**Background**

A university robotics institute builds its own research arms and teaching benches. It needs a five-finger robotic hand of about human size, to mount on an arm or a bench post. Hands on the market with independently driven fingers cost too much for student use.

**Goals**

- Each finger curls on its own command. The thumb swings from beside the palm to face the fingers, and bends. Every driven movement reports its position.
- Grip: 10 N at each fingertip and at the thumb's pad. The same force may also push on them from outside.
- Payload: 1 kg hooked over the four fingers, 0.1 kg on the thumb's pad.
- Every movement runs from end to end within 3 s.
- The grip holds when the supply fails or an outside stop button is pressed.
- The thumb settles on objects whose shape isn't exactly known.
- Students can watch the thumb's drive at work.
- A small stock of spares serves all four fingers.

**Constraints**

- 20 hands a year; parts and bought-in work below €900 a hand.
- Mass up to 500 g. Height up to 280 mm from the mounting face, drives included. Palm, without fingers and thumb, up to 115 mm wide and 60 mm thick.
- Mounting plate: flat, four M6 threads on a 50 mm circle, and two dowels of 5 and 4 mm, 5 mm proud, on a 52 mm circle at 22.5° and 202.5° from a bolt.
- Supply: 6 V, at most 19 W.
- Dry rooms, 15 to 30 °C.
- The institute has a general workshop with machine tools, printers, sheet metal and electronics benches, and the usual outside suppliers for printing, moulding, casting, gears, springs and circuit boards.

## Design

**1. What 10 N at a fingertip means**

A finger's joints must curl together, so the pad travels further than the knuckle's turn alone suggests. With the linkage below it moves 167 mm per radian of knuckle on a straight finger, and an estimated 71 mm at 37° of bend, where finger and thumb meet. Gripping with 10 N there takes 10 × 0.071 = 0.71 N·m at the knuckle. A 10 N push on a straight finger puts 1.67 N·m on it. The drive must make the first and survive the second.

**2. Six drives, all in the palm**

A motor at every finger joint would need twelve for the fingers alone, and a small gearmotor with its worm is 48 mm long while the middle phalanx measures 29.5 mm between pivots. Motors in a forearm lose on height: stand, palm and fingers already reach 253 mm, which leaves 27 mm for those 48. So each finger gets one motor, lying in the palm behind its knuckle. The thumb gets two, one to swing and one to bend.

All six are brushed N20 gearmotors, 12 × 10 mm in section, with hollow-shaft potentiometers on the driven axes. Servo actuators with encoders would strain the €900.

**3. One motor curls three joints**

A rack pulls a 30 mm drive link, which turns the proximal phalanx from -6° to 82°. A 42.8 mm long link from the finger base bends the middle joint, and a 31.8 mm short link bends the tip joint. Tendons would pull only one way and stretch; pinned links also push. All four fingers use the same phalanges, links, racks and worms, for the sake of spares.

Torsion springs at knuckle and tip joint urge the finger open and keep pins and teeth on one flank.

**4. The finger's worm: force before speed**

The motor gives 0.12 N·m at its current limit. A one-start worm of 1.5 mm lead, with 0.22 of the work passing mesh and rail, pulls 0.12 × 2π / 0.0015 × 0.22 = 111 N. At 37° the rack's arm is 6.7 mm, so the knuckle gets 0.74 N·m, about 0.72 after the springs: just enough for 10 N, before friction in the pins.

A lead of 3 mm would close the finger in 1.3 s but, with the same friction, pull only about 87 N. The brief allows 3 s, and 9.8 mm of stroke at 1.5 mm a turn and 150 rpm takes 2.6 s. The small lead angle, about 3.3°, also makes the worm hold with the power off.

**5. Where the thrust goes**

On a straight finger the rack's arm is only 3.86 mm. A 10 N push therefore loads the worm with 10 × 167 / 3.86 = 433 N, and with about 530 N at the open stop. A 694 ball bearing (350 N static) can't take that, so it carries the side load, and thrust only when the finger opens against something or is forced shut. An F4-9M thrust bearing, rated 640 N, lies between the washer under the worm's screw and a boss in the finger base.

The drive link's upper eye sees 433 / ((6.6 - 2.53) × 3.5) = 30 MPa beside its pin and 433 / (2.5 × 3.5) = 49 under it, and its bowed shank an estimated 35, or 39 in nylon, which stretches. At the open stop the pin's 49 become 530 / (2.5 × 3.5) = 61. Sintered nylon bears about 48 MPa briefly and 30 for long, so drive links and finger racks are aluminium.

The phalanx's thin cheek, with an estimated 0.6 of the pull, would bear 0.6 × 530 / (2.5 × 2.55) = 50 MPa under the same pin. A steel bush, 4 mm across and 2.5 mm long, brings that to 0.6 × 530 / (4 × 2.5) = 32. The back frame is 7 mm thick; a 6 mm rib on each rail stiffens it against the couple between link and worm.

**6. Swinging the thumb**

The thumb's housing turns 90° on two 683 bearings. Gear teeth on its foot, 19 against 15, mesh with a pinion on a motor that lies between the two frames, which keeps the palm thin. The fingers' 100:1 motor would give 0.0343 × 19/15 × 0.85 = 0.037 N·m, less than the return spring's 0.04 at full swing. A 1000:1 head gives 0.21 N·m, against an estimated 0.19 for a 10 N grasp with the spring: close enough to need a test.

**7. Bending the thumb and letting it yield**

The bending motor stands inside the housing, on the swing axis, so it adds no width. Its worm has the fingers' thread and moves a rack, a short link and a crank. At the limit the crank gets 0.12 × 2π / 0.0015 × 0.0072 × 0.22 = 0.80 N·m. A lead of 3.14 mm would bend the thumb in 1.0 s, but give the crank only 0.61 N·m and the pad about 8 N, and its lead angle of 7.0° would hold with less margin.

Crank, two phalanges and a long link form a four-sided loop. Two extension springs hold it on a stop, each with about 8 + 2.5 × 7.5 = 27 N. When the phalanx meets an object first, the loop gives and the tip curls up to 27° further.

**8. Materials and processes at 20 a year**

At an assumed €4,000 a mould, each moulded piece would add €200 to each hand of the first year. Nylon powder printing (PA12) needs no tool or draft and makes the frames' rails, pockets and tunnels in one piece. It can't hold pivot fits, so bores are reamed: 0.03 mm under the pin where it is pressed, 0.03 over where it runs.

The worms need fine threads and are printed in resin. The thumb housing and gear cover are clear resin, so the drive can be seen. Shafts are turned stainless steel, the knuckle axles brass.

**9. Wires, board and wrist**

Each axis has five wires and one keyed plug. The thirty wires run down the palm and through the neck to a 36 mm square board, sunk in the flange's underside. Its bridges limit each worm motor to 0.56 A and the swing to 0.15 A. The stop button turns the bridges off; the sensors stay alive.

The front frame ends in a tongue, which two M2 screws hold in the stand's neck.

**Making**

- PA12: hand base, frames, motor cover, finger bases, phalanges, long and short links, the thumb's links, rack and crank, housing cap, bracket, pinion. Rack teeth are chased to suit their worm; rails and grooves are milled to 0.05 mm a side.
- Resin: two kinds of worm, with journals turned and tapped; thumb housing; gear cover.
- Aluminium, milled from bar: drive links and finger racks. The rack pin's hole is reamed only 0.01 mm under the pin; 0.03 on 3 mm would stretch it by 1%, past its yield.
- Bar work: knuckle axles, drive bushes, three thumb shafts, spring peg.
- Wound to order: torsion and extension springs.
- Circuit work: driver board, in FR4.
- Bought: gearmotors, potentiometers, bearings, dowel pins, screws, connectors.

**Assembly and service**

1. Press the dowels into the back frame.
2. For each finger, from the index on: slide in rack and drive link, lay in motor and worm from behind, add bearings, screw on the finished finger, press in its drive pin.
3. Screw on the motor cover, bond in the swing motor with its wires laid in, screw on the front frame.
4. Build the thumb on the bench, drop it into its cradle, push in the lower bearing, screw down bracket and gear cover.
5. Lay in the other leads, pass the plugs through the neck, screw on the stand, fit the board.

A finger's drive pin is 18 mm long and the gaps between fingers are narrower, so an inner finger comes off after those on one side of it. The board is reached only with the hand off its plate.

**Check against the brief**

- Separate fingers, swinging and bending thumb, position of each drive: met, six drives and six sensors.
- Fingertip grip of 10 N: missed below 37° of bend; a straight finger gives 111 × 3.86 / 167 = 2.6 N, less its springs. At 37° the sum just reaches 10 N, with an estimated friction and none in the pins: the bend from which 10 N is sure has to be worked out and tested. Is that range enough for the institute? A straight finger needs 433 N at its rack, four times the drive's pull.
- Thumb grip of 10 N: to be tested in the bend, where 0.12 × 2π / 0.0015 × 0.0072 × 0.22 / 0.068 = 11.7 N, just over 10 after friction in the pins. The worm's ball bearing, 225 N static, has to be tested too, under more than 111 N of thrust. Straight across the swing the grip is missed: the drive's rated torque less the spring's gives the pad only (0.21 - 0.04) / 0.074 = 2.3 N. Does the institute need 10 N that way too? It takes 0.74 + 0.04 = 0.78 N·m, so a larger gearmotor and room for it in the palm.
- 10 N push from outside: missed on a nearly straight finger, where it is a load for moments only; elsewhere to be tested. The aluminium drive links and racks bear it, in temper T6: 61 MPa under a pin and at most 530 × 8.8 × 6 / (3.5 × 8²) = 125 in the rack's web, against about 275 at yield; the racks' friction on rail and worm has to be tested, and so have the nylon rails under this push. But the finger base's two nylon cheeks bear more than 433 / (2 × 2 × 3.5) = 31 MPa under the knuckle axle, and more than 38 at the open stop. Bushes there, or thicker cheeks, have to be worked out. On the thumb's pad, across the swing, the push is missed too: it puts 0.74 × 15/19 = 0.58 N·m on a gearhead rated 0.196, which must give way to a stronger one. In the bend it loads the worm with 10 × 68 / 7.2 = 94 N, to be tested with the grip.
- Payload: to be tested. The fingers' worms hold the 1 kg; lifting it from the open stop takes an estimated fifth more than rated torque, well under the current limit. The thumb's 0.1 kg needs at most 0.1 × 9.81 × 0.085 + 0.04 = 0.12 N·m, against at least 0.21 rated in swing and bend: met with the power on.
- Time: met without a load; fingers 2.6 s, swing 1.3 s, thumb bend 2.2 s.
- Grip without power: the worms of fingers and thumb lock by their lead angle of 3.3°, against about 8.8° of estimated friction; greased and shaken, they have yet to prove it in a test. The swing relies on friction in its gearhead: to be tested.
- Unknown shapes: the thumb's tip yields 27°, to be tested. The fingers follow a fixed curl.
- Visible drive: met; thumb housing and gear cover are clear.
- Spares: met; one kind of each moving finger part, but rack and worm are stocked as a matched pair, and the finger base has two forms.
- Mass: met, 423 g.
- Height: met, 253 mm at most.
- Palm: met, 100 mm wide and 51 mm thick over the finger bases' tails.
- Mounting: met; four 6.6 mm holes on the 50 mm circle, and holes 6 mm deep for both dowels at their places on the 52 mm circle. The M6 screws under the palm need a ball-end key.
- Power: met, (5 × 0.56 + 0.15 + 0.02) × 6 = 17.8 W with the logic.
- Dry rooms: met; nothing is sealed, so the hand suits no others. From 15 to 30 °C a rail's 2.5 mm lip grows about 0.004 mm, against 0.05 of play.
- Cost: not costed; parts and bought-in work have to be priced against the €900 before release. Tool-free printing, brushed motors, potentiometers and one motor a finger serve it.

With the thumb swung flat, the controller must end its bend at 38°, before it meets the palm.

**Straight fingers and a weak swing**

The model below has no bushes under the knuckle axles, no swing gearhead for a 10 N push, no 10 N on a straight finger and none across the thumb's swing. The bushes and that gearhead hold up its release, as do the institute's two answers and the pricing.

design.py (build123d, millimetres) builds the pieces and their assembly, and ends with product, the parts list, where each made piece names the folder of its shop programs. Its other words: bodies: what moves as one, the first standing still; joins: how the copies of a body hold; joints: a tree, each at 0 in the pose drawn; stops: copies that meet at the end of a range; loops: pins that close a linkage; couples: gears, screws, belts and cables; springs: their two ends; cables: drawn only; order: each copy with the way it comes from, and how far; show: about six seconds of the product at work; stands: false if it is held, hung or bolted down; mounted: what a wall, door or bench holds; yearly: how many are made in a year; spec: the ratings, loads, sizes and flows of such a product; drives: what moves each axis; tools: tool points with their payload. Part 1 of 3:

FILE: design.py
"""Five-finger linkage hand: six gearmotors, worm-and-rack fingers, a swinging adaptive thumb."""

import math
from collections import namedtuple
from functools import cache

from build123d import *



# ---- Fits and fasteners ----
PLAY = 0.25  # a side, between printed pieces that slide
GLUE_GAP, SETTING = 0.1, 0.2  # round a shaft that is bonded or slides in a printed seat; along it, to set it before the bond cures
PIN, PIVOT, RACK_PIN = 2.0, 2.5, 3.0  # hardened dowel pins; the first is also the M2 screws' size
FIT = 0.03  # a pivot's holes are reamed so much under its pin where that is pressed in, and over it where it runs
METAL_FIT = 0.01  # under a pin that is pressed in aluminium, which more would stretch past its yield
M2_CLEAR, SMALL_SCREW = 2.2, 1.6
Thread = namedtuple("Thread", "d pitch long tapped drilled")  # the screw's length; the depths of its blind hole
SMALL_THREAD, M2_THREAD, AXLE_THREAD = Thread(SMALL_SCREW, 0.35, 6, 6.4, 7.2), Thread(PIN, 0.4, 8, 8.4, 9.4), Thread(SMALL_SCREW, 0.35, 3, 3.6, 4.2)
WAFER_HEAD = (4.5, 0.5)  # across, high
WASHER, WASHER_THICK = (2.2, 5), 0.3  # ISO 7089
SMALL_WASHER = (1.7, 5, 0.5)  # bore, outside, thickness
CAP_HEAD, NUT_FLATS, NUT_POCKET = 4.2, 4.0, 4.15
TAPPER, PILOT, TAPPER_CLEAR, TAPPER_HEAD = 2.2, 1.7, 2.4, 4.6  # thread-forming screws
LEAD_IN, EYE_LEAD_IN = 0.3, 0.15  # a pivot hole is printed with the second; the mouth that its pin enters is countersunk to the first

# ---- N20 gearmotor, sensors and bearings ----
MOTOR_THICK, MOTOR_WIDE, CAN_LONG, GEARBOX_LONG, SWING_GEARBOX_LONG, MOTOR_PLAY = 10, 12, 15, 9, 12, 0.15
MOTOR_LONG, SWING_MOTOR_LONG = GEARBOX_LONG + CAN_LONG, SWING_GEARBOX_LONG + CAN_LONG
MOTOR_END_PLAY = 0.4  # behind a can that lies in a printed pocket
SHAFT, SHAFT_FLAT, SHAFT_LONG, FLAT_START, BUSH = 3, 1.0, 10, 1.95, 0.7
TERMINAL_SPAN, TERMINAL_LONG = 7, 1.5
Gearmotor = namedtuple("Gearmotor", "ratio rpm rated amps peak shunt")  # N m at the gearbox shaft, and the rated current; the peak is at the current limit that the shunt (ohms) sets
WORM_MOTOR = Gearmotor(100, 150, 0.0343, 0.15, 0.12, 0.27)
SWING_GEARMOTOR = Gearmotor(1000, 15, 0.196, 0.125, 0.24, 1.0)  # the swing has no worm, so its gearhead must hold the thumb against the fingers
KEY, KEY_FLAT, POT_THICK, POT_LEGS = 3.5, 1.45, 2.1, 2.0  # the sensors' D hole
POT, POT_FLOAT = 11, 0.15  # Alps RDC50; a case may follow its pivot's play, so that it carries no load
BEARING_694, BEARING_618_4, BEARING_683 = (4, 11, 4), (4, 9, 2.5), (3, 7, 3)  # bore, outside, width; the 618/4 is open, and packed with grease
THRUST_BEARING, THRUST_RACE, THRUST_RELIEF = (4, 9, 4), 1.3, 0.2  # F4-9M; a race's thickness; the lower race is so much smaller outside, and the upper one wider inside
BONDED_618_4, BONDED_683 = (outside + 0.03 for _, outside, _ in (BEARING_618_4, BEARING_683))  # a reamed seat, with room for retaining compound

# ---- Stand ----
FLANGE, FLANGE_THICK, FLANGE_EDGE = 64, 10.4, 1.5
BOLT_CIRCLE, BOLT_HOLE, BOLT_HEAD, BOLT_SEAT = 50, 6.6, 11, 6.4  # four M6 socket screws; under the palm, a ball-end key reaches them leaning 20 degrees outward
FLANGE_DOWELS, DOWEL_CIRCLE, DOWEL_DEEP = [(5, 22.5), (4, 202.5)], 52, 6  # diameter and angle: two unlike dowels of the host locate and clock the flange
CHANNEL_WIDE, CHANNEL_DEEP, CHANNEL_CORNER, CHANNEL_TURN = 18, 4.6, 1, 130
CONE, CONE_TOP, CONE_BLEND, NECK, NECK_TOP = (33, 29, 9), 20.5, 3, (21, 14, 4), 36
TONGUE_PLAY, TONGUE_ROOT = 0.15, 1  # the neck screws bite in the tongue and the wall before it, and draw the back wall shut; the radius at its root
TONGUE = [(-NECK[0], NECK[0], 3, 27), (-4.9, 8.4, 8.4, CONE_TOP)]  # from x, to x, thickness, foot: the blade, and its long thick middle
NECK_SCREWS, NECK_SCREW_HIGH, SUNK_HEAD, SUNK_HIGH = (-3, 3), 32.6, 4, 1
WIRE_BORE = (-8.55, -5.05, -5.7, 4.4)  # x and y; it is open to the tongue's slot, so that the plugs pass
TIE_BRIDGE, TIE_TUNNEL, TIE_SPAN = 5.6, 8.4, (-29, -26)  # a cable tie holds the supply lead in the channel
HOLLOW, HOLLOW_HIGH, HOLLOW_TOP = (20, 19, 2.6), 13.6, 20

# ---- Driver board, under the flange ----
BOARD, BOARD_THICK, BOARD_HIGH, BOARD_CORNER = 36, 1.2, 5.0, 4
BOARD_TOP = BOARD_HIGH + BOARD_THICK
BOARD_SCREWS, INSERT, INSERT_LONG = [(13.6, 13.6), (-13.6, -13.6)], 3, 3
LEAD_SOCKETS = [(x, y) for y in (-5.6, 0, 5.6) for x in (-4.6, 4.6)]
SOCKET, SOCKET_FLOOR, PLUG, PLUG_TOP, SOCKET_PITCH, PLUG_GRIP = (7, 2.9, 4.25), 1.3, (6, 2), 6.3, 1.0, 0.02  # JST SH, five ways
SUPPLY_SOCKET, SUPPLY_SOCKET_OUT, SUPPLY_PITCH = (14.25, 6.1, 2), 12.5, 1.5  # Molex Pico-Lock, seven ways; it faces along the channel

# ---- Palm: x right, y up, z toward the palm side, from the joint between the two frames ----
SPLIT, PALM_HIGH = 4.5, 113.2
PALM_TOP = NECK_TOP + PALM_HIGH
BACK_FACE, COVER_BACK, WING, FRONT_FACE, SIDE_RIM, TOP_RIM, CRADLE_TOP = -7, -16.5, 3, 10, 11.5, 13.5, 15
GEAR_COVER_TOP, THUMB_FLOOR = COVER_BACK + 45, 1.6
THUMB_EDGE = [(-45.3, 134.5), (-46.2, 123), (-46.5, 111), (-44, 96), (-39.1, 76), (-33.2, 56), (-30.6, 43.5)]
WRIST_LEFT = [(-30.6, 43.5), (-28.6, 39.4), (-23, 37.1), (-NECK[0] / 2, NECK_TOP)]
WRIST_RIGHT = [(NECK[0] / 2, NECK_TOP), (21, 37.4), (30, 39.8)]
OUTER_EDGE = [(30, 39.8), (31.8, 48), (38.4, 62), (43.6, 83), (50.3, 104.5), (53.5, 118.3)]
SCALLOPS = [[(-41, 136.3), (-30.4, 138.3), (-20.3, PALM_TOP)], [(-16.9, PALM_TOP), (-5, 141.3), (6.1, PALM_TOP)],
            [(9.4, PALM_TOP), (20, 137.6), (31.4, 139.6)], [(33.7, 139.6), (40, 126), (53.5, 121.2)]]  # an arc under each knuckle
PEAKS, PEAK_RADIUS = [p for left, right in zip(SCALLOPS, SCALLOPS[1:]) for p in (left[-1], right[0])], 1.8
SCALLOPS_UNDER = [(53.5, 118.3), (38.2, 123.5), (31.4, 135.6), (19.3, 134.7), (7.9, 144.6), (-5, 138.3), (-18.9, 144.6), (-29.6, 135.4), (-41, 133.4)]
WING_AREA = [(-50, 140), (-41, 140), (-41, 133), (-37.2, 117), (-35.2, 100), (-35, 97), (-50, 97)]
WING_HOLE, WING_SLIT = (-38.6, 122.7), ((-38.5, 117), (-38.1, 112.6))
WING_NOTCH = [(-38.4, 112.6), (-36.7, 112.6), (-36.1, 107.8), (-37.9, 107.8)]
FRONT_WINDOWS = [
    [(-36.8, 140), (-21.5, 150), (-21.5, 114.4, 1.5), (-30.2, 113.4, 1), (-35, 117, 1)],
    [(-16, 152), (4.6, 152), (1.1, 115.9, 1.5), (-15.2, 116.2, 1.5)],
    [(10.3, 150), (29.3, 141), (21.4, 112.6, 1.5), (6.9, 115.6, 1.5)],
    [(33.6, 137), (44, 124), (47.6, 114.5, 1), (45.7, 108, 1), (41, 105.8, 1), (27, 110, 1.5)],
    [(-24.5, 103.5), (-24.5, 109), (-14, 111.2), (-12.5, 111.2), (-12, 103.5)],
    [(-3.3, 110.5), (7, 110.2), (20.4, 106.7), (19.8, 104), (16.8, 100.7), (1.4, 99.6), (-2.8, 102.8)],
    [(25.3, 105.3), (43.2, 99, 0.8), (43, 97.7), (38.6, 95.8), (31.8, 97.7), (25.5, 103)],
    [(10.9, 86.3), (14.1, 88.4), (23.4, 84.6), (20.6, 68), (11.8, 68)],
    [(26.6, 88.4), (30.2, 90.3), (39.7, 86), (37.8, 75.7), (32.9, 59.1, 1), (28.5, 62.1, 1)]]
SIDE_WINDOW = [(27, 73), (36.3, 70), (32.9, 59.1, 1), (28.5, 62.1, 1)]
PANEL = [(-1.7, 94.4), (21, 96), (22.6, 68.8), (22.8, 51.6, 2), (25, 49.8, 2), (28.2, 48.8), (27.4, 42.8, 2), (17, 40.2), (2.2, 39.7, 1)]
PANEL_FACE, KNUCKLE_FACE = 7.6, 8.5
BACK_SLOTS = [((44.3, 118.5), (45.2, 116)), ((40, 100.3), (43, 99.2)), ((36, 88.2), (38.8, 87))]
BACK_RECESSES = [[(16, 75.3), (21.5, 74), (20.4, 68), (13, 68)], [(31.8, 77.2), (37, 75.6), (35.5, 70), (29.8, 71.5)]]
PUSH_HOLES = [(15.2, 82.2), (20.1, 79.5), (31.3, 84.1)]
FRAME_SCREWS = [(-37.3, 93.6, THUMB_FLOOR), (-26.7, 70.8, 3), (26.6, 53.9, 3), (43.5, 109.9, 3)]  # x, y, seat; the first also holds the cover
FRAME_BOSS = 7.2  # round the last of them
COVER_SCREWS, COVER_SEAT, COVER_EAR = [(-17, 95), (2.9, 96.5), (35.9, 81.4)], -10, -11.8
FRAME_DOWELS, FRAME_DOWEL_DEEP = [(-26, 62), (14, 48)], 4.5  # they locate the two frames, and with them the swing's gears

# ---- Fingers: x toward the back of the hand, y along the finger, z toward the little finger ----
Finger = namedtuple("Finger", "name x y lean tail")
FINGERS = [Finger("index", -33.3, 151.2, -5.4, False), Finger("middle", -4.3, 154.2, 2.3, True),
           Finger("ring", 24.4, 149.9, 12.6, True), Finger("little", 45.2, 138.7, 19.6, False)]
KNUCKLE_LEVEL, OPEN, CLOSED = -0.5, -6, 82
PROXIMAL, MIDDLE, DISTAL = 45.3, 29.5, 24.7
MIDDLE_REST, DISTAL_REST = 18, 12  # bend of each against the one before, with the finger upright
DRIVE_PIVOT = (-3.2, 7.1)
BASE_PIVOT, RACK_PIVOT = (4.6, 6), (-6, -22.8)  # placed for the best lever on a nearly straight finger
SHORT_ROOT = (4.7, PROXIMAL + 3.4)  # on the proximal phalanx
LONG_TIP = (-6.3, 4.0)  # on the middle phalanx
SHORT_TIP = (-3.6, 3.4)  # on the distal phalanx
LINK_HALF, LINK_WIDE, EYE, DRIVE_EYE = 1.75, 3.4, 6, 6.6
DRIVE_BUSH = (4, 2.5)  # outside, length: it spreads the drive pin's load in the proximal phalanx's thin cheek
EYE_END = 1.2  # the drive link's eyes and the rack's lug are so much longer on the side where their pins pull
# The bowed links' edges, on the palm side and at the back, from the lower eye
DRIVE_EDGES = [(-2.6, 0), (-3.2, 7.5), (-3.2, 15), (-2.7, 23), (-2.4, 30)], [(2.6, 0), (2.3, 7.5), (2.3, 15), (2.1, 23), (2.4, 30)]  # nearly even about the line of pull
SHORT_EDGES = [(-1.6, 0), (0.35, 4.5), (-0.3, 10), (-1.6, 17), (-2.8, 25), (-2.2, 32)], [(2.8, 0), (5.6, 5), (4.7, 11), (2.7, 18), (0.9, 26), (1.4, 32)]
SLOT_HALF = LINK_HALF + PLAY
TONGUE_HALF, CHEEK_HALF = 3.5, 4  # a phalanx's tongue; the finger base's two cheeks
FORK_HALF, KNUCKLE_HALF = TONGUE_HALF + PLAY, CHEEK_HALF + PLAY
# Sections: y, palm side, back, thumb side, far side, corner radius at the palm side and at the back.
PROXIMAL_ROWS = [(-9, -8.2, 14.4, -7.2, 11.9, 1.8, 3), (-2, -8.3, 14.8, -7.2, 11.9, 1.8, 3), (4, -7.7, 13.6, -7.2, 11.9, 1.9, 3), (10, -6.1, 11.7, -7.1, 11.8, 2, 3),
                 (17, -4.9, 10.7, -7.1, 11.7, 2, 3), (24, -4.7, 10.6, -7, 11.6, 1.8, 3), (31, -5.7, 10.2, -7, 11.5, 1.5, 3.2), (39, -6.1, 8.9, -6.9, 11.4, 1.5, 4)]
MIDDLE_ROWS = [(-4, -9.4, 9.8, -6.9, 11.1, 1, 3), (1, -9.8, 9.3, -6.9, 11.1, 1, 3), (6, -9.2, 8.3, -6.7, 10.7, 1, 3), (12, -7.4, 7.1, -6.4, 9.7, 1, 3),
               (18, -6.4, 6.5, -6.7, 9.9, 1.2, 3), (25, -5.7, 6.5, -6.8, 10.1, 1.3, 3)]
DISTAL_ROWS = [(-8, -6.9, 6.5, -6.2, 9.4, 0.8, 2.5), (-2, -7, 6.6, -6.2, 9.5, 0.8, 2.5), (3.5, -6.6, 6.4, -6.3, 9.7, 0.8, 2.8), (9, -5, 5.8, -6.3, 9.8, 0.8, 3),
               (15, -4.4, 4.9, -6, 9.6, 0.8, 3), (20.5, -4, 4, -5.6, 9.3, 0.8, 2.6), (26, -2.6, 3.1, -5, 8.7, 0.8, 2)]
HEEL, HEEL_STOP, HEEL_PADS = -6, (9.7, 13), [(-6.7, -CHEEK_HALF), (8.3, 9.4)]
PALM_FACET = [(-8.2, 6), (-4.3, 20), (-6.6, 30)]  # a flat above the fork, which ends in a crease
PROXIMAL_ENDS = [(-10, 5.9), (-5.9, -7.8, 7.8), (2.6, -7.8, 4), (4.6, HEEL, 3), (14, HEEL, 2), (17, -1), (17, 39.5), (2, 34.4, 12), (-10, 34.4)]
PROXIMAL_TONGUE = [(-4.6, 30), (-4.6, 34.4), (-0.3, 37, 2), (-0.3, 39.4), (-4.6, 42.4, 3), (-5, 50.4, 2), (3.5, 52.6, 4), (8.6, 51, 2.6), (8.6, 30)]
PROXIMAL_CHANNEL = [(-0.6, 11), (-2.8, 24), (-4.6, 30.3), (-5.1, 32.2), (-12, 32.2), (-12, 56), (12, 56), (12, 44.5), (6, 43), (4, 34), (9, 11)]
PROXIMAL_FORK, NICHE, NICHE_TOP, NICHE_DEEP, NICHE_WALL, KEY_BOSS = 12, 14.4, 2.8, 6.6, 8.2, 7.4
MIDDLE_ENDS = [(-12, 27), (-12, 5), (-9, -3.2, 5), (9, -3.2, 1), (12, 2), (12, 27)]
MIDDLE_TONGUE = [(-3.6, 19), (-3.6, 22.4), (-0.6, 24.2, 1), (-0.6, 26.2), (-3.4, 27.8, 2), (-3.2, 31), (-1.2, 33.9, 1), (4.6, 34, 2), (6.2, 30, 4), (6.2, 19)]
MIDDLE_CHANNEL = [(-2.6, 7), (-5.2, 17), (-5.5, 20.6), (-9, 20.6), (-9, 37), (1.2, 37), (4, 22), (5.5, 17.5), (12, 17.5), (12, 7)]
MIDDLE_FORK, DISTAL_FORK, DISTAL_ROOT = 8.4, 6.9, 6.8
SCREW_SEAT, KEY_SEAT, KEY_HEAD, AXLE_END = -5.3, 9.9, 2, -6.7
AXLE_NOTCH, NOTCH_HALF = 0.9, SLOT_HALF + PLAY  # the open finger's drive link lies in a notch of the axle
SLEEVE, SLEEVE_LONG = 3, 16  # screw and nut clamp a steel sleeve, on which the long link runs
MIDDLE_SEAT, MIDDLE_RECESS, NUT_RECESS, TIP_SEAT = 9, 5, 5.6, 8.7
NUT_SEAT = SCREW_SEAT + SLEEVE_LONG
# Torsion springs at the knuckle and the tip joint urge the finger open, so that every pivot and tooth stays on one flank
Coil = namedtuple("Coil", "wire mean turns pitch low fixed moving preload")  # low: the level of its first turn's underside; the legs' lengths; degrees
KNUCKLE_COIL, TIP_COIL = Coil(0.6, 9, 4, 0.62, 6.5, 7.6, 8, 45), Coil(0.4, 4.4, 6, 0.42, 3.9, 10.4, 6, 75)  # 8 to 26 N mm; 4 to 8 N mm
SPRING_POST = (7, -5.6, 6.3, 7.9)  # its back, top, and from z to z
CHEEK = [(-5.6, -9), (-5.4, 1.4, 5), (3.6, 10.6, 3.3), (10, 7.4, 4), (10, -9)]
SEAT_RADIUS, SEAT_LOW, FOOT_TOP, FOOT_HALF, FOOT_FRONT, FOOT_BACK, FOOT_TAIL = 15, -12.8, -8.4, 9.5, -8.5, 15, 21.8
BLOCK_LOW, BASE_SCREWS, BASE_SCREW_HIGH, BASE_SCREW_SEAT = -15.8, (-7.4, 7.4), -13.6, 10
POT_LEVEL = CHEEK_HALF
WORM_AXIS, MOTOR_FACE = 9, -41
Worm = namedtuple("Worm", "outer root lead crest flank backlash start end collar collar_end journal top thread")  # heights above the gearbox face
# Each rack is chased on the lathe to suit its own worm, with that backlash on a flank, and greased
# A worm slides on the motor's shaft; a screw and washer clamp its bearing's inner ring on its collar
FINGER_WORM = Worm(9, 7.4, 1.5, 0.6, 15, 0.05, 2.5, 18.4, 6.2, 20, BEARING_694[0], 23.9, M2_THREAD)  # one start
TIP_PLAY, RING_PINCH = 0.2, 0.1  # at a crest; a journal's end under its bearing's face
HOUSING, HOUSING_LOW, HOUSING_TOP = 13.6, -22.2, -16  # a closed ring round a 694 bearing, since the mesh pushes it toward the back
# A grip or a push on the pad drives a finger's worm up, through inner ring and washer, against a greased thrust bearing that the screw's head centres
THRUST_LOW = FINGER_WORM.top + RING_PINCH + WASHER_THICK
THRUST_RECESS, THRUST_BOSS = THRUST_BEARING[1] + 0.3, BEARING_694[1] - 0.3  # in the finger base: the upper race finds its own centre on the boss
# The 694's outer ring floats in its seat, and meets the shoulder only when the finger is forced shut or opens against something
SHOULDER_BORE, WORM_END_PLAY = 9.6, 0.15
SHOULDER_TOP = MOTOR_FACE + FINGER_WORM.collar_end - WORM_END_PLAY
WORM_ENTRY = (2.7, -4.2)  # worm and motor come in from behind this far short of home, and rise through the ring
RAIL_HALF, BLOCK_HALF, RAIL_TOP, LIPS, LIPS_END, RAIL_PLAY = 6.6, 8.3, -17, (0.25, 2.75), -40.4, 0.05  # lips and grooves are milled, and greased
RIB_HIGH, RIB_KNEE, RIB_TOE = 6, -19, -28  # a rib on the front of each rail, sunk in the front frame, carries the finger's foot against the link's pull
RACK_HALF, RACK_TOP, RACK_TEETH_END, RACK_END, LUG_HALF = 3.4, -23, -31, -32, 1.5
RACK_FLANGE, RACK_NOSE = -2.4, -17.5  # the flange's face; the top of its nose behind the link, which keeps the rack from cocking
RACK_BUTTRESS = (-6, -27.6)  # the ramp under the link's fork: its face and top
RACK_ROOM = [(0, 0), (0, FRONT_FACE + 0.8), (-26, FRONT_FACE + 0.8), (-26, 9.1), (-36.2, 9.1), (-41.8, 1.8), (-41.8, 0)]  # along the finger, and level: in the front frame
RACK_ENTRY = LIPS_END - RACK_TOP - PLAY  # the rack goes in from the front, this far down its rail
HOOD_TOP, HOOD_LIP, HOOD_END, HOOD_WEB, HOOD_BACK = -38.8, -35, -67.3, -52, 7

# ---- Thumb: x toward the little finger, y along the swing axis, z toward the palm side ----
THUMB_AT, THUMB_LEAN, SWING, SWING_RANGE, BEND_RANGE, TIP_RANGE = (-18.2, 85.3), 4, 20, (0, 90), (-10, 50), 27
BARREL, BARREL_TOP, CAP_TOP, THUMB_MOTOR_FACE = 18.4, 12.2, 15.2, -8
GUIDE, GUIDE_HALF, GUIDE_LOW, GROOVE_BACK, GROOVE_FRONT, GROOVE_HALF = -9, 8.6, -17, -7.25, -MOTOR_THICK / 2 - MOTOR_PLAY, 7.25
GROOVE_END = -10  # the grooves' faces are milled down to here, like the rack's plate, and run with RAIL_PLAY; below, they are printed wider
CAP_SCREWS, CAP_BOSS, CAP_EAR, CAP_BOSS_LOW = [(-9.9, 6), (2.5, -8.8)], -12.6, 5.8, 6.8  # a screw on each side of the worm's thrust
CAP_INSERT, CAP_SUNK = 4, (4.5, 1.24)  # bonded in the resin; an ISO 10642 head
CAP_HUB, CAP_RELIEF = 11.5, (7.6, 0.6)  # round the worm's bearing; diameter and depth of the room over it, so that only its outer ring bears
SWING_LUG, SWING_LUG_SPAN = (-3.4, -0.4, 11.2), (-33, -29)  # from x, to x, reach: it lands on the front frame 2 degrees past the swing's end
CRANK_HALF, CHEEK_OUT, THUMB_LINK_HALF, SMALL_EYE = 3.2, 5.7, 1.35, 4.4
THUMB_KNUCKLE, CRANK_PIN, THUMB_RACK_PIN, THUMB_ROOT = (-17.6, 1.5), (-10.4, 5.3), (-10.2, -6.2), (-26, -2.8)
THUMB_CHEEK = [(-7.25, 12), (CAP_BOSS, 12), (CAP_BOSS, 7.6), (-22.6, 4.2, 3.2), (-21, -1.2, 3.2), (-15.6, -2.6, 4), (-7.25, -17)]
THUMB_WORM = Worm(*FINGER_WORM[:6], 1.5, 16.4, 5.2, 16.9, BEARING_618_4[0], 19.3, SMALL_THREAD)  # with the fingers' thread
THUMB_WORM_CHAMFER = (0.9, 0.9)  # deep and long: to under the root, so that the thread runs out in no feather edge
THUMB_RACK_SPAN, THUMB_RACK_HALF, THUMB_RACK_FACE = (-0.5, 7), 5.9, -2.4  # its toothed block
THUMB_RACK_WEB, THUMB_RACK_WEB_TOP = [(-12.2, -6.2), (-11.6, -1)], 3.2  # two deep webs carry the pin's pull up to the block
GEAR_MODULE, GEAR_PRESSURE, GEAR_HELIX, GEAR_TEETH, PINION_TEETH, GEAR_SPAN, GEAR_BACKLASH = 0.8, 20, 30, 19, 15, (-39.4, -33.6), 0.2
GEAR_DISTANCE = GEAR_MODULE / math.cos(math.radians(GEAR_HELIX)) * (GEAR_TEETH + PINION_TEETH) / 2
SWING_MOTOR_FACE, SWING_POT, LOWER_BEARING, UPPER_BEARING = -31.5, -42.9, -46.9, 16
# A torsion spring in the gear's foot urges the thumb open, as a grasp does, and keeps the swing's teeth and gearhead on one flank
SWING_COIL, SWING_HUB, SWING_LEDGE = Coil(0.7, 9, 5, 0.72, -40.5, 9, 3.5, 70), 7, 0.9  # 15 to 42 N mm; the hub that it lies on; the height of the ledge for its fixed leg
LOWER_SHAFT_SPAN, UPPER_COLLAR, UPPER_FOOT, UPPER_RECESS = (-47.4, -35.4), 4.2, (6, 2.3), (3.4, 1.2)  # the recess clears the worm's screw
JOURNAL, PILLOW, PILLOW_SLIT, PILLOW_PLAY = BEARING_683[0] + 0.004, 10.4, 3.8, 0.1  # a k5 journal; the lower bearing's seat is all in the front frame, slit for the shaft
PILLOW_GATE = 2.5  # so high, the gear cover's recess for that seat is open to the room of the sensor's legs
CRADLE_IN, CRADLE_OUT, CRADLE_END, CRADLE_STEP, CRADLE_FLOOR = 12.8, 16.3, 15.6, -17.5, 5.5
GEAR_COVER_SCREWS, GEAR_COVER_SEAT = [(-12.8, -26.2), (12.8, -26.2)], 19
BRACKET_SCREWS = [(-10, 21.2, 8), (12.3, 19.9, FRONT_FACE)]  # x, y, level of the ear's foot
BRACKET_EAR, BRACKET_PLATE, BRACKET_BOSS, BRACKET_TOP = 2.8, (15.8, 18.5), 9.5, 23.1
TUNNEL, PLUG_WAY = (9.8, 14.6), (8.6, 16.4)  # from x to x: the leads' way to the neck; its first stretch, through which a plug passes lying flat
THUMB_PROXIMAL, THUMB_DISTAL, THUMB_REST, THUMB_TIP_REST = 64.5, 31.5, 49.5, -45.5
LOOP_ROOT, LOOP_TIP = (7.3, 3), (5.9, THUMB_PROXIMAL - 1.7)  # the thumb link's eyes, seen from the proximal phalanx
LOOP_EDGES = ([(5.2, 3), (2.3, 12), (1.4, 21), (0.6, 32), (0.5, 42), (1.1, 49), (2.6, 55), (3.1, 58.5), (3.8, 62.8)],  # as wide as the phalanx's hollow lets it be
              [(8.8, 3), (7.7, 12), (6.7, 21), (6.2, 32), (5.5, 42), (5.3, 49), (6, 55), (7.1, 58.5), (7.9, 62.8)])
LOOP_RIB, LOOP_RIB_HIGH = (36, 57.6), 3.2
SPRING_ROOT, SPRING_TIP, SPRING_LEVEL, SPRING_SCREW_SEAT, SPRING_SCREW = (4.6, 12), (0.1, 52.5), 3.9, -8.2, 16
PEG_HEAD, PEG_GROOVE = (PIVOT, 0.9), (PIN, 1.1)  # diameter, length; a spring's hook lies in each groove, and the two pulls balance across the link
PEG_STEPS = [PEG_HEAD, PEG_GROOVE, (PIVOT, 2 * SPRING_LEVEL - PEG_GROOVE[1]), PEG_GROOVE, PEG_HEAD]
# A spring on each side of the link, each 27 to 33 N: the thumb stays on its stop up to 10 N on the pad and 7 N on its end, and still curls round what it holds
SPRING_OUTER, SPRING_WIRE, SPRING_COILS, SPRING_FREE = 4.4, 0.8, 36, 35.2
SPRING_TENSION = 8  # N, wound into its closed coils
THUMB_PROXIMAL_ROWS = [(-4, -3, 7.6, -10.2, 10.2, 1, 1.5), (5, -3.9, 8.2, -10.2, 10.2, 1, 1.5), (13, -4.1, 9.4, -10, 10, 1, 1.5), (21, -4.3, 9.8, -9.8, 9.8, 1, 1.5),
                       (27, -5.6, 9.3, -9.6, 9.6, 1, 1.5), (33, -6.8, 8.5, -9.4, 9.4, 1, 1.5), (39, -4.9, 7.6, -9.2, 9.2, 1, 1.5), (46, -3.8, 6.9, -9.1, 9.1, 1, 1.5),
                       (53, -3.8, 7.5, -9.1, 9.1, 1, 1.5), (60, -3.5, 9.3, -9.3, 9.3, 1, 1.5), (68, -2.6, 10, -9.4, 9.4, 1, 1.5)]
THUMB_DISTAL_ROWS = [(-6, -4.5, 12, -9.3, 9.3, 0.8, 0.8), (1, -4.6, 10.3, -9.3, 9.3, 0.8, 0.8), (7, -4.6, 7.9, -9.2, 9.2, 0.8, 0.8), (14, -4.4, 6, -8.8, 8.8, 0.8, 0.8),
                     (21, -4.2, 4.4, -8.2, 8.2, 0.8, 0.8), (27, -3.7, 3, -7.8, 7.8, 0.8, 0.8), (33, -2.6, 1.8, -7.5, 7.5, 0.8, 0.8)]
THUMB_HOLLOW = [(-2.4, 7.4), (-2.6, 26), (-4, 33), (-2.4, 44), (-2.4, 59), (6.4, 59), (5.7, 46), (7.2, 28), (8.2, 12), (7.6, 9), (6.8, 7.4)]
THUMB_TONGUE_HALF, THUMB_HUB, THUMB_SHOULDER, SHOULDER_SLOPE = 6.1, 2.4, 8.2, -42

# ---- Wiring ----
WIRE, WIRE_PITCH, ROW_PITCH, WIRE_BEND = 0.6, 0.65, 0.8, 2  # 30 AWG; five wires side by side to a row
SENSOR_LANE, SENSOR_DROP, SENSOR_BACK = 5.05, -7.95, 15.55  # the way of a finger's sensor wires, from its knuckle
DUCT, DUCT_WALL, GUARD_WALL = 2.1, 0.85, 5.1  # they are laid from behind into a groove of the motor cover, which guards them from the worm
HOUSING_LANE, HOUSING_WINDOW = 6.5, (-9, -1)  # the way of the thumb motor's wires
FLOOR_WINDOW, FLOOR_CHANNEL, BACK_SLOT = (-10, 5.2, -3, 15), 4.2, (-33, -18.5)
BACK_TIES, TIE_WIDE = [(-4.5, 70.6, THUMB_LEAN), (3.5, 79.5, 90), (9, 72, 80)], 3  # x, y and the way of the bundle: the trunk, and the ring and little fingers' leads
SLACK = [(-2.6, 0), (-1.2, 3.9), (1.8, 3.9), (3.2, 0)]  # a bow in the thumb's wires, which the swing draws flat


# ================================================================ plane geometry

def turned(point, angle, about=(0, 0)):
    c, s, x, y = math.cos(math.radians(angle)), math.sin(math.radians(angle)), point[0] - about[0], point[1] - about[1]
    return about[0] + x * c - y * s, about[1] + x * s + y * c


def step(point, length, angle):
    return point[0] + length * math.cos(math.radians(angle)), point[1] + length * math.sin(math.radians(angle))


def heading(a, b):
    return math.degrees(math.atan2(b[1] - a[1], b[0] - a[0]))


def carried(point, origin, angle):
    """A link's own point, with the link's origin at origin and turned by angle."""
    x, y = turned(point, angle)
    return origin[0] + x, origin[1] + y


PIP = (0, PROXIMAL)
DIP = (0, MIDDLE)
DIP_AT = carried(DIP, PIP, MIDDLE_REST)
LINK_ENDS = [(RACK_PIVOT, DRIVE_PIVOT), (BASE_PIVOT, carried(LONG_TIP, PIP, MIDDLE_REST)), (SHORT_ROOT, carried(SHORT_TIP, DIP_AT, MIDDLE_REST + DISTAL_REST))]
DRIVE_LINK, LONG_LINK, SHORT_LINK = (math.dist(*ends) for ends in LINK_ENDS)
# Origin and turn of the middle and distal phalanges and of the three links, with the finger upright
FINGER_POSE = [(PIP, MIDDLE_REST), (DIP_AT, MIDDLE_REST + DISTAL_REST), *[(start, heading(start, end) - 90) for start, end in LINK_ENDS]]


def put(origin, angle=0, level=0):
    return Pos(*origin, level) * Rot(0, 0, angle)


# ================================================================ sketches and features

def outline(*corners):
    """A polygon; a third number rounds that corner."""
    with BuildSketch() as sketch:
        Polygon(*[c[:2] for c in corners], align=None)
        for c in corners:
            if len(c) > 2:
                fillet(sketch.vertices().sort_by_distance((c[0], c[1], 0))[0], c[2])
    return sketch.sketch


def rect(x0, x1, y0, y1, radius=0):
    r = (radius,) if radius else ()
    return outline((x0, y0, *r), (x1, y0, *r), (x1, y1, *r), (x0, y1, *r))


def centred(wide, high, radius=0):
    return rect(-wide / 2, wide / 2, -high / 2, high / 2, radius)


def discs(diameter, *centres):
    with BuildSketch() as sketch:
        with Locations(*[c[:2] for c in centres or [(0, 0)]]):
            Circle(diameter / 2)
    return sketch.sketch


def hexagons(flats, *centres, turn=0):
    with BuildSketch() as sketch:
        with Locations(*centres or [(0, 0)]):
            RegularPolygon(flats / 2, 6, major_radius=False, rotation=turn)
    return sketch.sketch


def bar(a, b, wide):
    with BuildSketch() as sketch:
        with Locations(((a[0] + b[0]) / 2, (a[1] + b[1]) / 2)):
            SlotCenterToCenter(math.dist(a, b), wide, rotation=heading(a, b))
    return sketch.sketch


def bowed(edges):
    """A strip between two curves."""
    return contour(("spline", edges[0]), ("spline", edges[1][::-1]))


def contour(*runs):
    """A closed outline of ("spline", points) and ("arcs", points); straight lines close the gaps between them."""
    with BuildSketch() as sketch:
        with BuildLine():
            for (kind, points), (_, after) in zip(runs, runs[1:] + runs[:1]):
                if kind == "arcs":
                    for i in range(0, len(points) - 2, 2):
                        ThreePointArc(*points[i:i + 3])
                elif len(points) > 1:
                    Spline(points)
                if points[-1] != after[0]:
                    Line(points[-1], after[0])
        make_face()
    return sketch.sketch


def eased(sketch, corners, radius):
    """The sketch with those corners rounded."""
    return sketch.face().fillet_2d(radius, [sketch.vertices().sort_by_distance((*c, 0))[0] for c in corners])


def d_shape(diameter, flat, more=0.0):
    """A round section with a flat on its +x side."""
    return discs(diameter + more) - rect(flat + more / 2, diameter, -diameter, diameter)


def pad(sketch, start, end, on=Plane.XY, mode=Mode.ADD):
    extrude(on.offset(start).location * sketch, amount=abs(end - start), dir=on.z_dir * math.copysign(1, end - start), mode=mode)


def pocket(sketch, start, end, on=Plane.XY):
    pad(sketch, start, end, on, Mode.SUBTRACT)


def trim(sketch, start, end, on=Plane.XY):
    pad(sketch, start, end, on, Mode.INTERSECT)


def turn(*corners, on=Plane.XY, mode=Mode.ADD):
    """Revolves an outline of (radius, height) about the plane's normal."""
    revolve(on.location * Plane.XZ.location * outline(*corners), Axis(on.origin, on.z_dir), mode=mode)


def seat(diameter, mouth, floor, on=Plane.XY, lead=LEAD_IN):
    """A bore with a lead-in chamfer at its mouth."""
    r, inward = diameter / 2, math.copysign(lead, floor - mouth)
    turn((0, mouth), (r + lead, mouth), (r, mouth + inward), (r, floor), (0, floor), on=on, mode=Mode.SUBTRACT)


def blind(diameter, mouth, floor, on=Plane.XY):
    """A drilled hole that ends in the drill's point."""
    r = diameter / 2
    turn((0, mouth), (r, mouth), (r, floor), (0, floor + math.copysign(0.6 * r, floor - mouth)), on=on, mode=Mode.SUBTRACT)


def countersunk(mouth, floor, on, head=SUNK_HEAD, hole=M2_CLEAR):
    """A hole for a countersunk M2 screw, down from its mouth."""
    r = hole / 2
    turn((0, floor), (r, floor), (r, mouth - head / 2 + r), (head / 2, mouth), (0, mouth), on=on, mode=Mode.SUBTRACT)


def bore(diameter, half, *centres):
    """Holes through a thickness of twice half, with a lead-in at both mouths."""
    for centre in centres or [(0, 0)]:
        for side in (1, -1):
            seat(diameter, side * half, 0, Plane(origin=(*centre, 0)), EYE_LEAD_IN)


def slab(sketch, low, high):
    """Adds a tongue or link whose edges are chamfered to find their fork."""
    plain = Solid.extrude((Pos(0, 0, low) * sketch).face(), (0, 0, high - low))
    add(plain.chamfer(LEAD_IN, None, [e for e in plain.edges() if abs(e.bounding_box().size.Z) < 1e-3]))


def sections(rows):
    """Rounded sections across y, for a loft."""
    return [Plane.XZ.offset(-y).location * outline((x0, z0, r0), (x1, z0, r1), (x1, z1, r1), (x0, z1, r0)) for y, x0, x1, z0, z1, r0, r1 in rows]


def upright(x=0.0, y=0.0, level=0.0, angle=0.0):
    """The plane square to a line that lies flat through (x, y) and is turned by angle from +y; its own y points to -z."""
    return Plane(put((x, y), angle, level) * Rot(-90, 0, 0))


def ridge(worm, more, low, high):
    """The worm's thread between two heights, one turn to a solid, fuller by more on each flank, and then by TIP_PLAY at the crest."""
    slope, inner, outer = math.tan(math.radians(worm.flank)), worm.root / 2, worm.outer / 2 + (TIP_PLAY if more else 0)
    half = lambda r: worm.crest / 2 + more + (worm.outer / 2 - r) * slope
    return wound([(inner, -half(inner)), (outer, -half(outer)), (outer, half(outer)), (inner, half(inner))], worm, low, high)


def groove(worm, low, high):
    slope, inner, outer, middle = math.tan(math.radians(worm.flank)), worm.root / 2, worm.outer / 2 + 0.1, worm.lead / 2
    half = lambda r: middle - worm.crest / 2 - (worm.outer / 2 - r) * slope
    return wound([(inner, middle - half(inner)), (outer, middle - half(outer)), (outer, middle + half(outer)), (inner, middle + half(inner))], worm, low, high)


def wound(corners, worm, low, high):
    """A section swept along one turn of a right-hand helix, repeated at every lead."""
    one = Solid.sweep((Plane.XZ.location * outline(*corners)).face(), Wire([Edge.make_helix(worm.lead, worm.lead, worm.outer / 2)]), is_frenet=True)
    return [Pos(0, 0, k * worm.lead) * one for k in range(math.floor(low / worm.lead) - 1, math.ceil(high / worm.lead) + 1)]


def helical_gear(teeth, hand, first):
    """Involute teeth over GEAR_SPAN along z; halfway up, the first tooth points at that angle."""
    slant = math.cos(math.radians(GEAR_HELIX))
    pitch, pressure = GEAR_MODULE / slant * teeth / 2, math.atan(math.tan(math.radians(GEAR_PRESSURE)) / slant)
    base, tip, root = pitch * math.cos(pressure), pitch + GEAR_MODULE, pitch - 1.25 * GEAR_MODULE
    involute = lambda a: math.tan(a) - a
    half = lambda r: math.degrees(math.pi / 2 / teeth - GEAR_BACKLASH / 4 / pitch + involute(pressure) - involute(math.acos(min(base / r, 1))))
    twist = hand * math.degrees((GEAR_SPAN[1] - GEAR_SPAN[0]) * math.tan(math.radians(GEAR_HELIX)) / pitch)
    radii = [root + (tip - root) * k / 5 for k in range(6)]
    flanks = [("spline", [step((0, 0), r, first - twist / 2 + 360 * k / teeth + side * half(r)) for r in radii[::-side]]) for k in range(teeth) for side in (-1, 1)]
    face = (Pos(0, 0, GEAR_SPAN[0]) * contour(*flanks)).face()
    return Solid.extrude_linear_with_rotation(face, (0, 0, GEAR_SPAN[0]), (0, 0, GEAR_SPAN[1] - GEAR_SPAN[0]), twist)


def can_section(more=0.0):
    return discs(MOTOR_WIDE + 2 * more) & centred(MOTOR_THICK + 2 * more, MOTOR_WIDE + 1)


def motor_pocket(wide_first=True):
    sizes = (MOTOR_WIDE + 2 * MOTOR_PLAY, MOTOR_THICK + 2 * MOTOR_PLAY)
    return centred(*sizes[::1 if wide_first else -1])


# ================================================================ stand

STAND_TURN = Rot(0, 0, CHANNEL_TURN)
NECK_BACK = Plane(origin=(0, 0, NECK_SCREW_HIGH), x_dir=(1, 0, 0), z_dir=(0, 1, 0))

def make_hand_base():
    with BuildPart() as base:
        pad(discs(FLANGE), 0, FLANGE_THICK)
        fillet(base.edges().sort_by(Axis.Z)[-1], FLANGE_EDGE)
        loft([Pos(0, 0, FLANGE_THICK) * centred(*CONE), Pos(0, 0, CONE_TOP) * centred(*NECK)])
        fillet([e for e in base.edges().filter_by_position(Axis.Z, FLANGE_THICK, FLANGE_THICK) if e.length < FLANGE], CONE_BLEND)
        pad(centred(*NECK), CONE_TOP, NECK_TOP)
        fillet(base.edges().filter_by_position(Axis.Z, CONE_TOP, CONE_TOP), CONE_BLEND)
        bolts = [step((0, 0), BOLT_CIRCLE / 2, 90 * k) for k in range(4)]
        pocket(discs(BOLT_HOLE, *bolts), 0, FLANGE_THICK)
        pocket(discs(BOLT_HEAD, *bolts), BOLT_SEAT, FLANGE_THICK + 2)
        for diameter, angle in FLANGE_DOWELS:
            axis = Plane(origin=(*step((0, 0), DOWEL_CIRCLE / 2, angle), 0))
            seat(diameter, 0, DOWEL_DEEP, axis)
            blind(diameter - 0.2, 0, DOWEL_DEEP + 0.6, axis)
        pocket(centred(CHANNEL_WIDE, 2 * CHANNEL_DEEP, CHANNEL_CORNER), -FLANGE, FLANGE, Plane(STAND_TURN * Plane.YZ.location))
        pocket(Pos(0, CHANNEL_DEEP) * (discs(TIE_TUNNEL) - discs(TIE_BRIDGE)), *TIE_SPAN, Plane(STAND_TURN * Plane.YZ.location))
        # Room for the driver board and its plugs
        pocket(centred(BOARD + 2 * PLAY, BOARD + 2 * PLAY, BOARD_CORNER + PLAY), 0, BOARD_TOP)
        for centre in BOARD_SCREWS:
            seat(INSERT, BOARD_TOP, BOARD_TOP + INSERT_LONG + 0.3, Plane(origin=(*centre, 0)))
        pocket(centred(*HOLLOW), BOARD_TOP, HOLLOW_HIGH)
        inner = centred(NECK[0] - 3.4, NECK[1] - 2.6, 2.6)
        loft([Pos(0, 0, HOLLOW_HIGH) * centred(*HOLLOW), Pos(0, 0, HOLLOW_TOP) * inner], mode=Mode.SUBTRACT)
        pocket(rect(*WIRE_BORE, 0.8), HOLLOW_TOP - 1, NECK_TOP)
        # Slot and screws for the palm's tongue
        for (left, right, thick, foot), floor, mouth in zip(TONGUE, (PLAY, 1), (0.4, TONGUE_ROOT)):
            front, back = SPLIT - thick - TONGUE_PLAY, SPLIT + TONGUE_PLAY
            slot = outline((back, foot - floor), (back, NECK_TOP - 0.4), (back + 0.4, NECK_TOP), (front - mouth, NECK_TOP), (front, NECK_TOP - mouth), (front, foot - floor))
            pocket(slot, left - PLAY, right + PLAY, Plane.YZ)
        for x in NECK_SCREWS:
            axis, back = NECK_BACK.shift_origin((x, 0, NECK_SCREW_HIGH)), NECK[1] / 2
            seat(PILOT, -back, back, axis)
            countersunk(back, SPLIT, axis)
    return base.part


# ================================================================ palm

PALM = Plane.XZ.offset(-SPLIT).location
BACK = KNUCKLE_LEVEL - BACK_FACE  # the back frame's back face, in a finger's x
THUMB_PLAN = put(THUMB_AT, THUMB_LEAN)
SWING_AXIS = upright(*THUMB_AT, CRADLE_TOP, THUMB_LEAN)
PINION_AXIS = upright(*THUMB_AT, CRADLE_TOP - GEAR_DISTANCE, THUMB_LEAN)


def plan(finger):
    """A finger's lie on the palm: x across it, y along it from the knuckle."""
    return put((finger.x, finger.y), -finger.lean)


def on_plan(finger, across, along):
    return carried((across, along), (finger.x, finger.y), -finger.lean)


def worm_axis(finger):
    return upright(finger.x, finger.y, KNUCKLE_LEVEL - WORM_AXIS, -finger.lean)


def palm_outline():
    edge = contour(("spline", [(-44, 136.2)]), *[("arcs", arc) for arc in SCALLOPS], ("spline", OUTER_EDGE[::-1]), ("spline", WRIST_RIGHT[::-1]),
                   ("spline", WRIST_LEFT[::-1]), ("spline", THUMB_EDGE[::-1]))
    return eased(edge, PEAKS, PEAK_RADIUS)


def knuckle_seat(finger, more=0.0):
    return plan(finger) * discs(2 * (SEAT_RADIUS + more), (0, SEAT_LOW + SEAT_RADIUS))


def knuckle_room(finger, low):
    return plan(finger) * rect(PROXIMAL_ROWS[0][3] - 0.4, PROXIMAL_ROWS[0][4] + 0.4, low, 10)


def rail_ribs(finger, more=0.0, mode=Mode.ADD):
    """The wedge across a finger's rail that the rack's channel parts into two ribs; fuller by more, their room."""
    side = outline((FOOT_TOP, 0), (FOOT_TOP, RIB_HIGH + more), (RIB_KNEE, RIB_HIGH + more), (RIB_TOE - 2 * more, 0))
    pad(side, -RAIL_HALF - more, RAIL_HALF + more, Plane(plan(finger) * Plane.YZ.location), mode)


def finger_drive_room(finger):
    """Cuts the trough of a finger's worm and the pocket of its gearmotor."""
    axis = worm_axis(finger)
    pocket(discs(FINGER_WORM.outer + 1), HOUSING_LOW, MOTOR_FACE, axis)
    half, joint = MOTOR_WIDE / 2 + MOTOR_PLAY + LEAD_IN, BACK - WORM_AXIS
    mouth = outline((half, joint), (half - 1, joint + 1), (1 - half, joint + 1), (-half, joint), (1 - half, joint - 1), (half - 1, joint - 1))
    pocket(motor_pocket() + mouth, MOTOR_FACE, MOTOR_FACE - MOTOR_LONG - MOTOR_END_PLAY, axis)


def swing_drive_room():
    """Cuts what the swing motor and its pinion need, which lie between the two frames."""
    gearbox_end, motor_end = SWING_MOTOR_FACE + SWING_GEARBOX_LONG + PLAY, SWING_MOTOR_FACE + SWING_MOTOR_LONG + MOTOR_END_PLAY
    pocket(motor_pocket(), SWING_MOTOR_FACE, gearbox_end, PINION_AXIS)
    pocket(Rot(0, 0, 90) * can_section(GLUE_GAP), gearbox_end, motor_end, PINION_AXIS)  # the can is bonded in this bed
    pocket(rect(-5, TUNNEL[1], -3.9, 1.8), motor_end, motor_end + 3, PINION_AXIS)
    pocket(discs(8), SWING_MOTOR_FACE, GEAR_SPAN[1], PINION_AXIS)
    pocket(discs(16.4), GEAR_SPAN[1] + 0.5, GEAR_SPAN[0] - 0.5, PINION_AXIS)
    pocket(discs(SHAFT + 2), GEAR_SPAN[0], SWING_MOTOR_FACE - SHAFT_LONG - 0.5, PINION_AXIS)


def cradle_room():
    """Cuts the bed of the thumb housing, its gear and its sensor: half in the front frame, half in the gear cover."""
    pocket(discs(BARREL + 1), CRADLE_STEP + 1, GEAR_SPAN[1], SWING_AXIS)
    pocket(discs(20.4), GEAR_SPAN[1] + 0.5, SWING_POT + POT_THICK + 0.2, SWING_AXIS)
    side = POT / 2 + POT_FLOAT
    pocket(centred(2 * side, 2 * side), SWING_POT - 0.1, SWING_POT + POT_THICK + 0.2, SWING_AXIS)
    pocket(rect(side - 0.1, TUNNEL[0] + 0.8, -3.6, side + 1), LOWER_BEARING - 0.5, SWING_POT + POT_THICK + 0.2, SWING_AXIS)  # the sensor's legs and wires
    pocket(discs(5.6), SWING_POT, LOWER_BEARING - 5, SWING_AXIS)


def cradle_outline():
    return palm_outline() & THUMB_PLAN * rect(-40, CRADLE_OUT, -60, CRADLE_STEP)


def through_both_frames():
    pocket(discs(3, WING_HOLE), BACK_FACE, WING)
    pocket(bar(*WING_SLIT, 1), BACK_FACE, WING)


@cache
def palm_rims():
    """The scalloped rim under the knuckles and the rim along the outer edge, both with a rounded front."""
    with BuildPart() as scallops:
        pad(eased(eased(contour(*[("arcs", arc) for arc in SCALLOPS], ("arcs", SCALLOPS_UNDER)), PEAKS, PEAK_RADIUS), SCALLOPS_UNDER[2:-1:2], 0.4), 0, TOP_RIM)
        fillet(scallops.edges().group_by(Axis.Z)[-1], 0.7)
    inside = [(x - 3, y + 0.6) for x, y in OUTER_EDGE]
    with BuildPart() as side:
        pad(contour(("spline", [(x - 0.2, y) for x, y in OUTER_EDGE]), ("spline", inside[::-1])), FRONT_FACE - 1, SIDE_RIM)
        fillet(side.edges().group_by(Axis.Z)[-1], 1.1)
    return scallops.part, side.part


def make_front_frame():
    with BuildPart() as frame:
        pad(palm_outline(), 0, FRONT_FACE)
        pocket(outline(*WING_AREA), WING, FRONT_FACE)
        for window in [*FRONT_WINDOWS, WING_NOTCH]:
            pocket(outline(*window), 0, FRONT_FACE)
        pocket(outline(*PANEL), PANEL_FACE, FRONT_FACE)
        add(palm_rims())
        for finger in FINGERS:
            rail_ribs(finger, 2 * PLAY, Mode.SUBTRACT)
        pad(discs(FRAME_BOSS, FRAME_SCREWS[-1]), 0, CRADLE_FLOOR)
        # Thumb cradle
        pad(cradle_outline(), FRONT_FACE, CRADLE_TOP)
        pad(THUMB_PLAN * rect(CRADLE_IN - 4, CRADLE_OUT, CRADLE_STEP, CRADLE_END), PANEL_FACE, CRADLE_TOP)
        pocket(outline((-40, -5), (CRADLE_IN, -5), (CRADLE_IN, CRADLE_TOP - CRADLE_FLOOR, 6), (-40, CRADLE_TOP - CRADLE_FLOOR)), CRADLE_STEP, CRADLE_END, SWING_AXIS)
        pocket(THUMB_PLAN * rect(-40, -12, -8, CRADLE_END), THUMB_FLOOR, FRONT_FACE)
        pad(discs(PILLOW) & rect(-PILLOW, PILLOW, -PILLOW, 0), LOWER_BEARING, SWING_POT - 0.1, SWING_AXIS)
        pocket(rect(-PILLOW_SLIT / 2, PILLOW_SLIT / 2, -PILLOW, 0), LOWER_BEARING, SWING_POT, SWING_AXIS)
        pocket(discs(BEARING_683[1]), LOWER_BEARING - 5, LOWER_BEARING + BEARING_683[2], SWING_AXIS)
        seat(BEARING_683[1], LOWER_BEARING, LOWER_BEARING + 1, SWING_AXIS)
        pocket(discs(BEARING_683[1] + 2 * LEAD_IN), LOWER_BEARING - 5, LOWER_BEARING, SWING_AXIS)
        cradle_room()
        leg, floor = (SWING_COIL.mean + SWING_COIL.wire) / 2, SWING_POT + POT_THICK + 0.2
        pad(outline((-leg, 7), (-leg - 1, 6), (-PILLOW, 6), (-PILLOW, PILLOW), (-leg, PILLOW)), floor, floor + SWING_LEDGE, SWING_AXIS)  # for the swing spring's fixed leg
        swing_drive_room()
        for centre in FRAME_DOWELS:
            seat(PIVOT + FIT, 0, FRAME_DOWEL_DEEP, Plane(origin=(*centre, 0)))
        x, y, level = BRACKET_SCREWS[0]
        pocket(THUMB_PLAN * bar((x, y), (x + 6, y), 6), level, FRONT_FACE)
        for x, y, level in BRACKET_SCREWS:
            pocket(THUMB_PLAN * discs(PILOT, (x, y)), level, level - 8)
        pocket(THUMB_PLAN * discs(PILOT, *GEAR_COVER_SCREWS), CRADLE_TOP, CRADLE_TOP - 6.4)
        through_both_frames()
        pad(plan(FINGERS[2]) * rect(-RAIL_HALF, RAIL_HALF, RACK_END + RACK_ENTRY - 1, LIPS_END), 0, 1.2)  # closes the way in of the ring finger's rack
        # Room for the finger feet, knuckles and drive links
        for finger in FINGERS:
            pocket(knuckle_seat(finger, 0.1) & plan(finger) * rect(-FOOT_HALF - 0.3, FOOT_HALF + 0.3, -20, 0), 0, KNUCKLE_LEVEL - FOOT_FRONT + 0.3)
            pocket(knuckle_room(finger, FOOT_TOP), 0, KNUCKLE_FACE)
            pocket(knuckle_room(finger, -6.2), KNUCKLE_FACE, TOP_RIM)
            pocket(outline(*RACK_ROOM), -4, 4, Plane(plan(finger) * Plane.YZ.location))
        # Cable ways
        pocket(THUMB_PLAN * rect(*FLOOR_WINDOW, 2), 0, CRADLE_FLOOR)
        (low, high), (inner, outer) = FLOOR_WINDOW[2:], PLUG_WAY
        pocket(THUMB_PLAN * outline((0, low), (0, high), (outer, high, 5), (outer, -31), (inner, -31), (inner, low, 1)), 0, FLOOR_CHANNEL)
        pocket(THUMB_PLAN * rect(*PLUG_WAY, -31, -20), 0, 6.5)
        pocket(THUMB_PLAN * outline((TUNNEL[0], -31), (TUNNEL[1], -31), (TUNNEL[1], -43), (10.6, -48), (10.6, -52), (5.6, -52), (5.6, -44), (TUNNEL[0], -38)), 0, 10.1)
        # Tongue for the neck
        (left, right, thick, foot), root = TONGUE[0], NECK_TOP + 1
        pad(centred(*NECK) & rect(left, right, SPLIT - thick, SPLIT), foot, NECK_TOP, upright(level=SPLIT))
        left, right, thick, foot = TONGUE[1]
        side = outline((root, 0), (foot + LEAD_IN, 0), (foot, LEAD_IN), (foot, thick - 0.8), (foot + 0.8, thick), (NECK_TOP, thick, TONGUE_ROOT), (NECK_TOP, thick + 1.4), (root, thick + 1.4))
        pad(side, left, right, Plane.YZ)
        pocket(discs(PILOT, *[(x, NECK_SCREW_HIGH) for x in NECK_SCREWS]), 0, FRONT_FACE)
        for x, y, level in FRAME_SCREWS:
            pocket(discs(TAPPER_CLEAR, (x, y)), 0, level)
            pocket(discs(TAPPER_HEAD + 0.4, (x, y)), level, SIDE_RIM)
    return frame.part
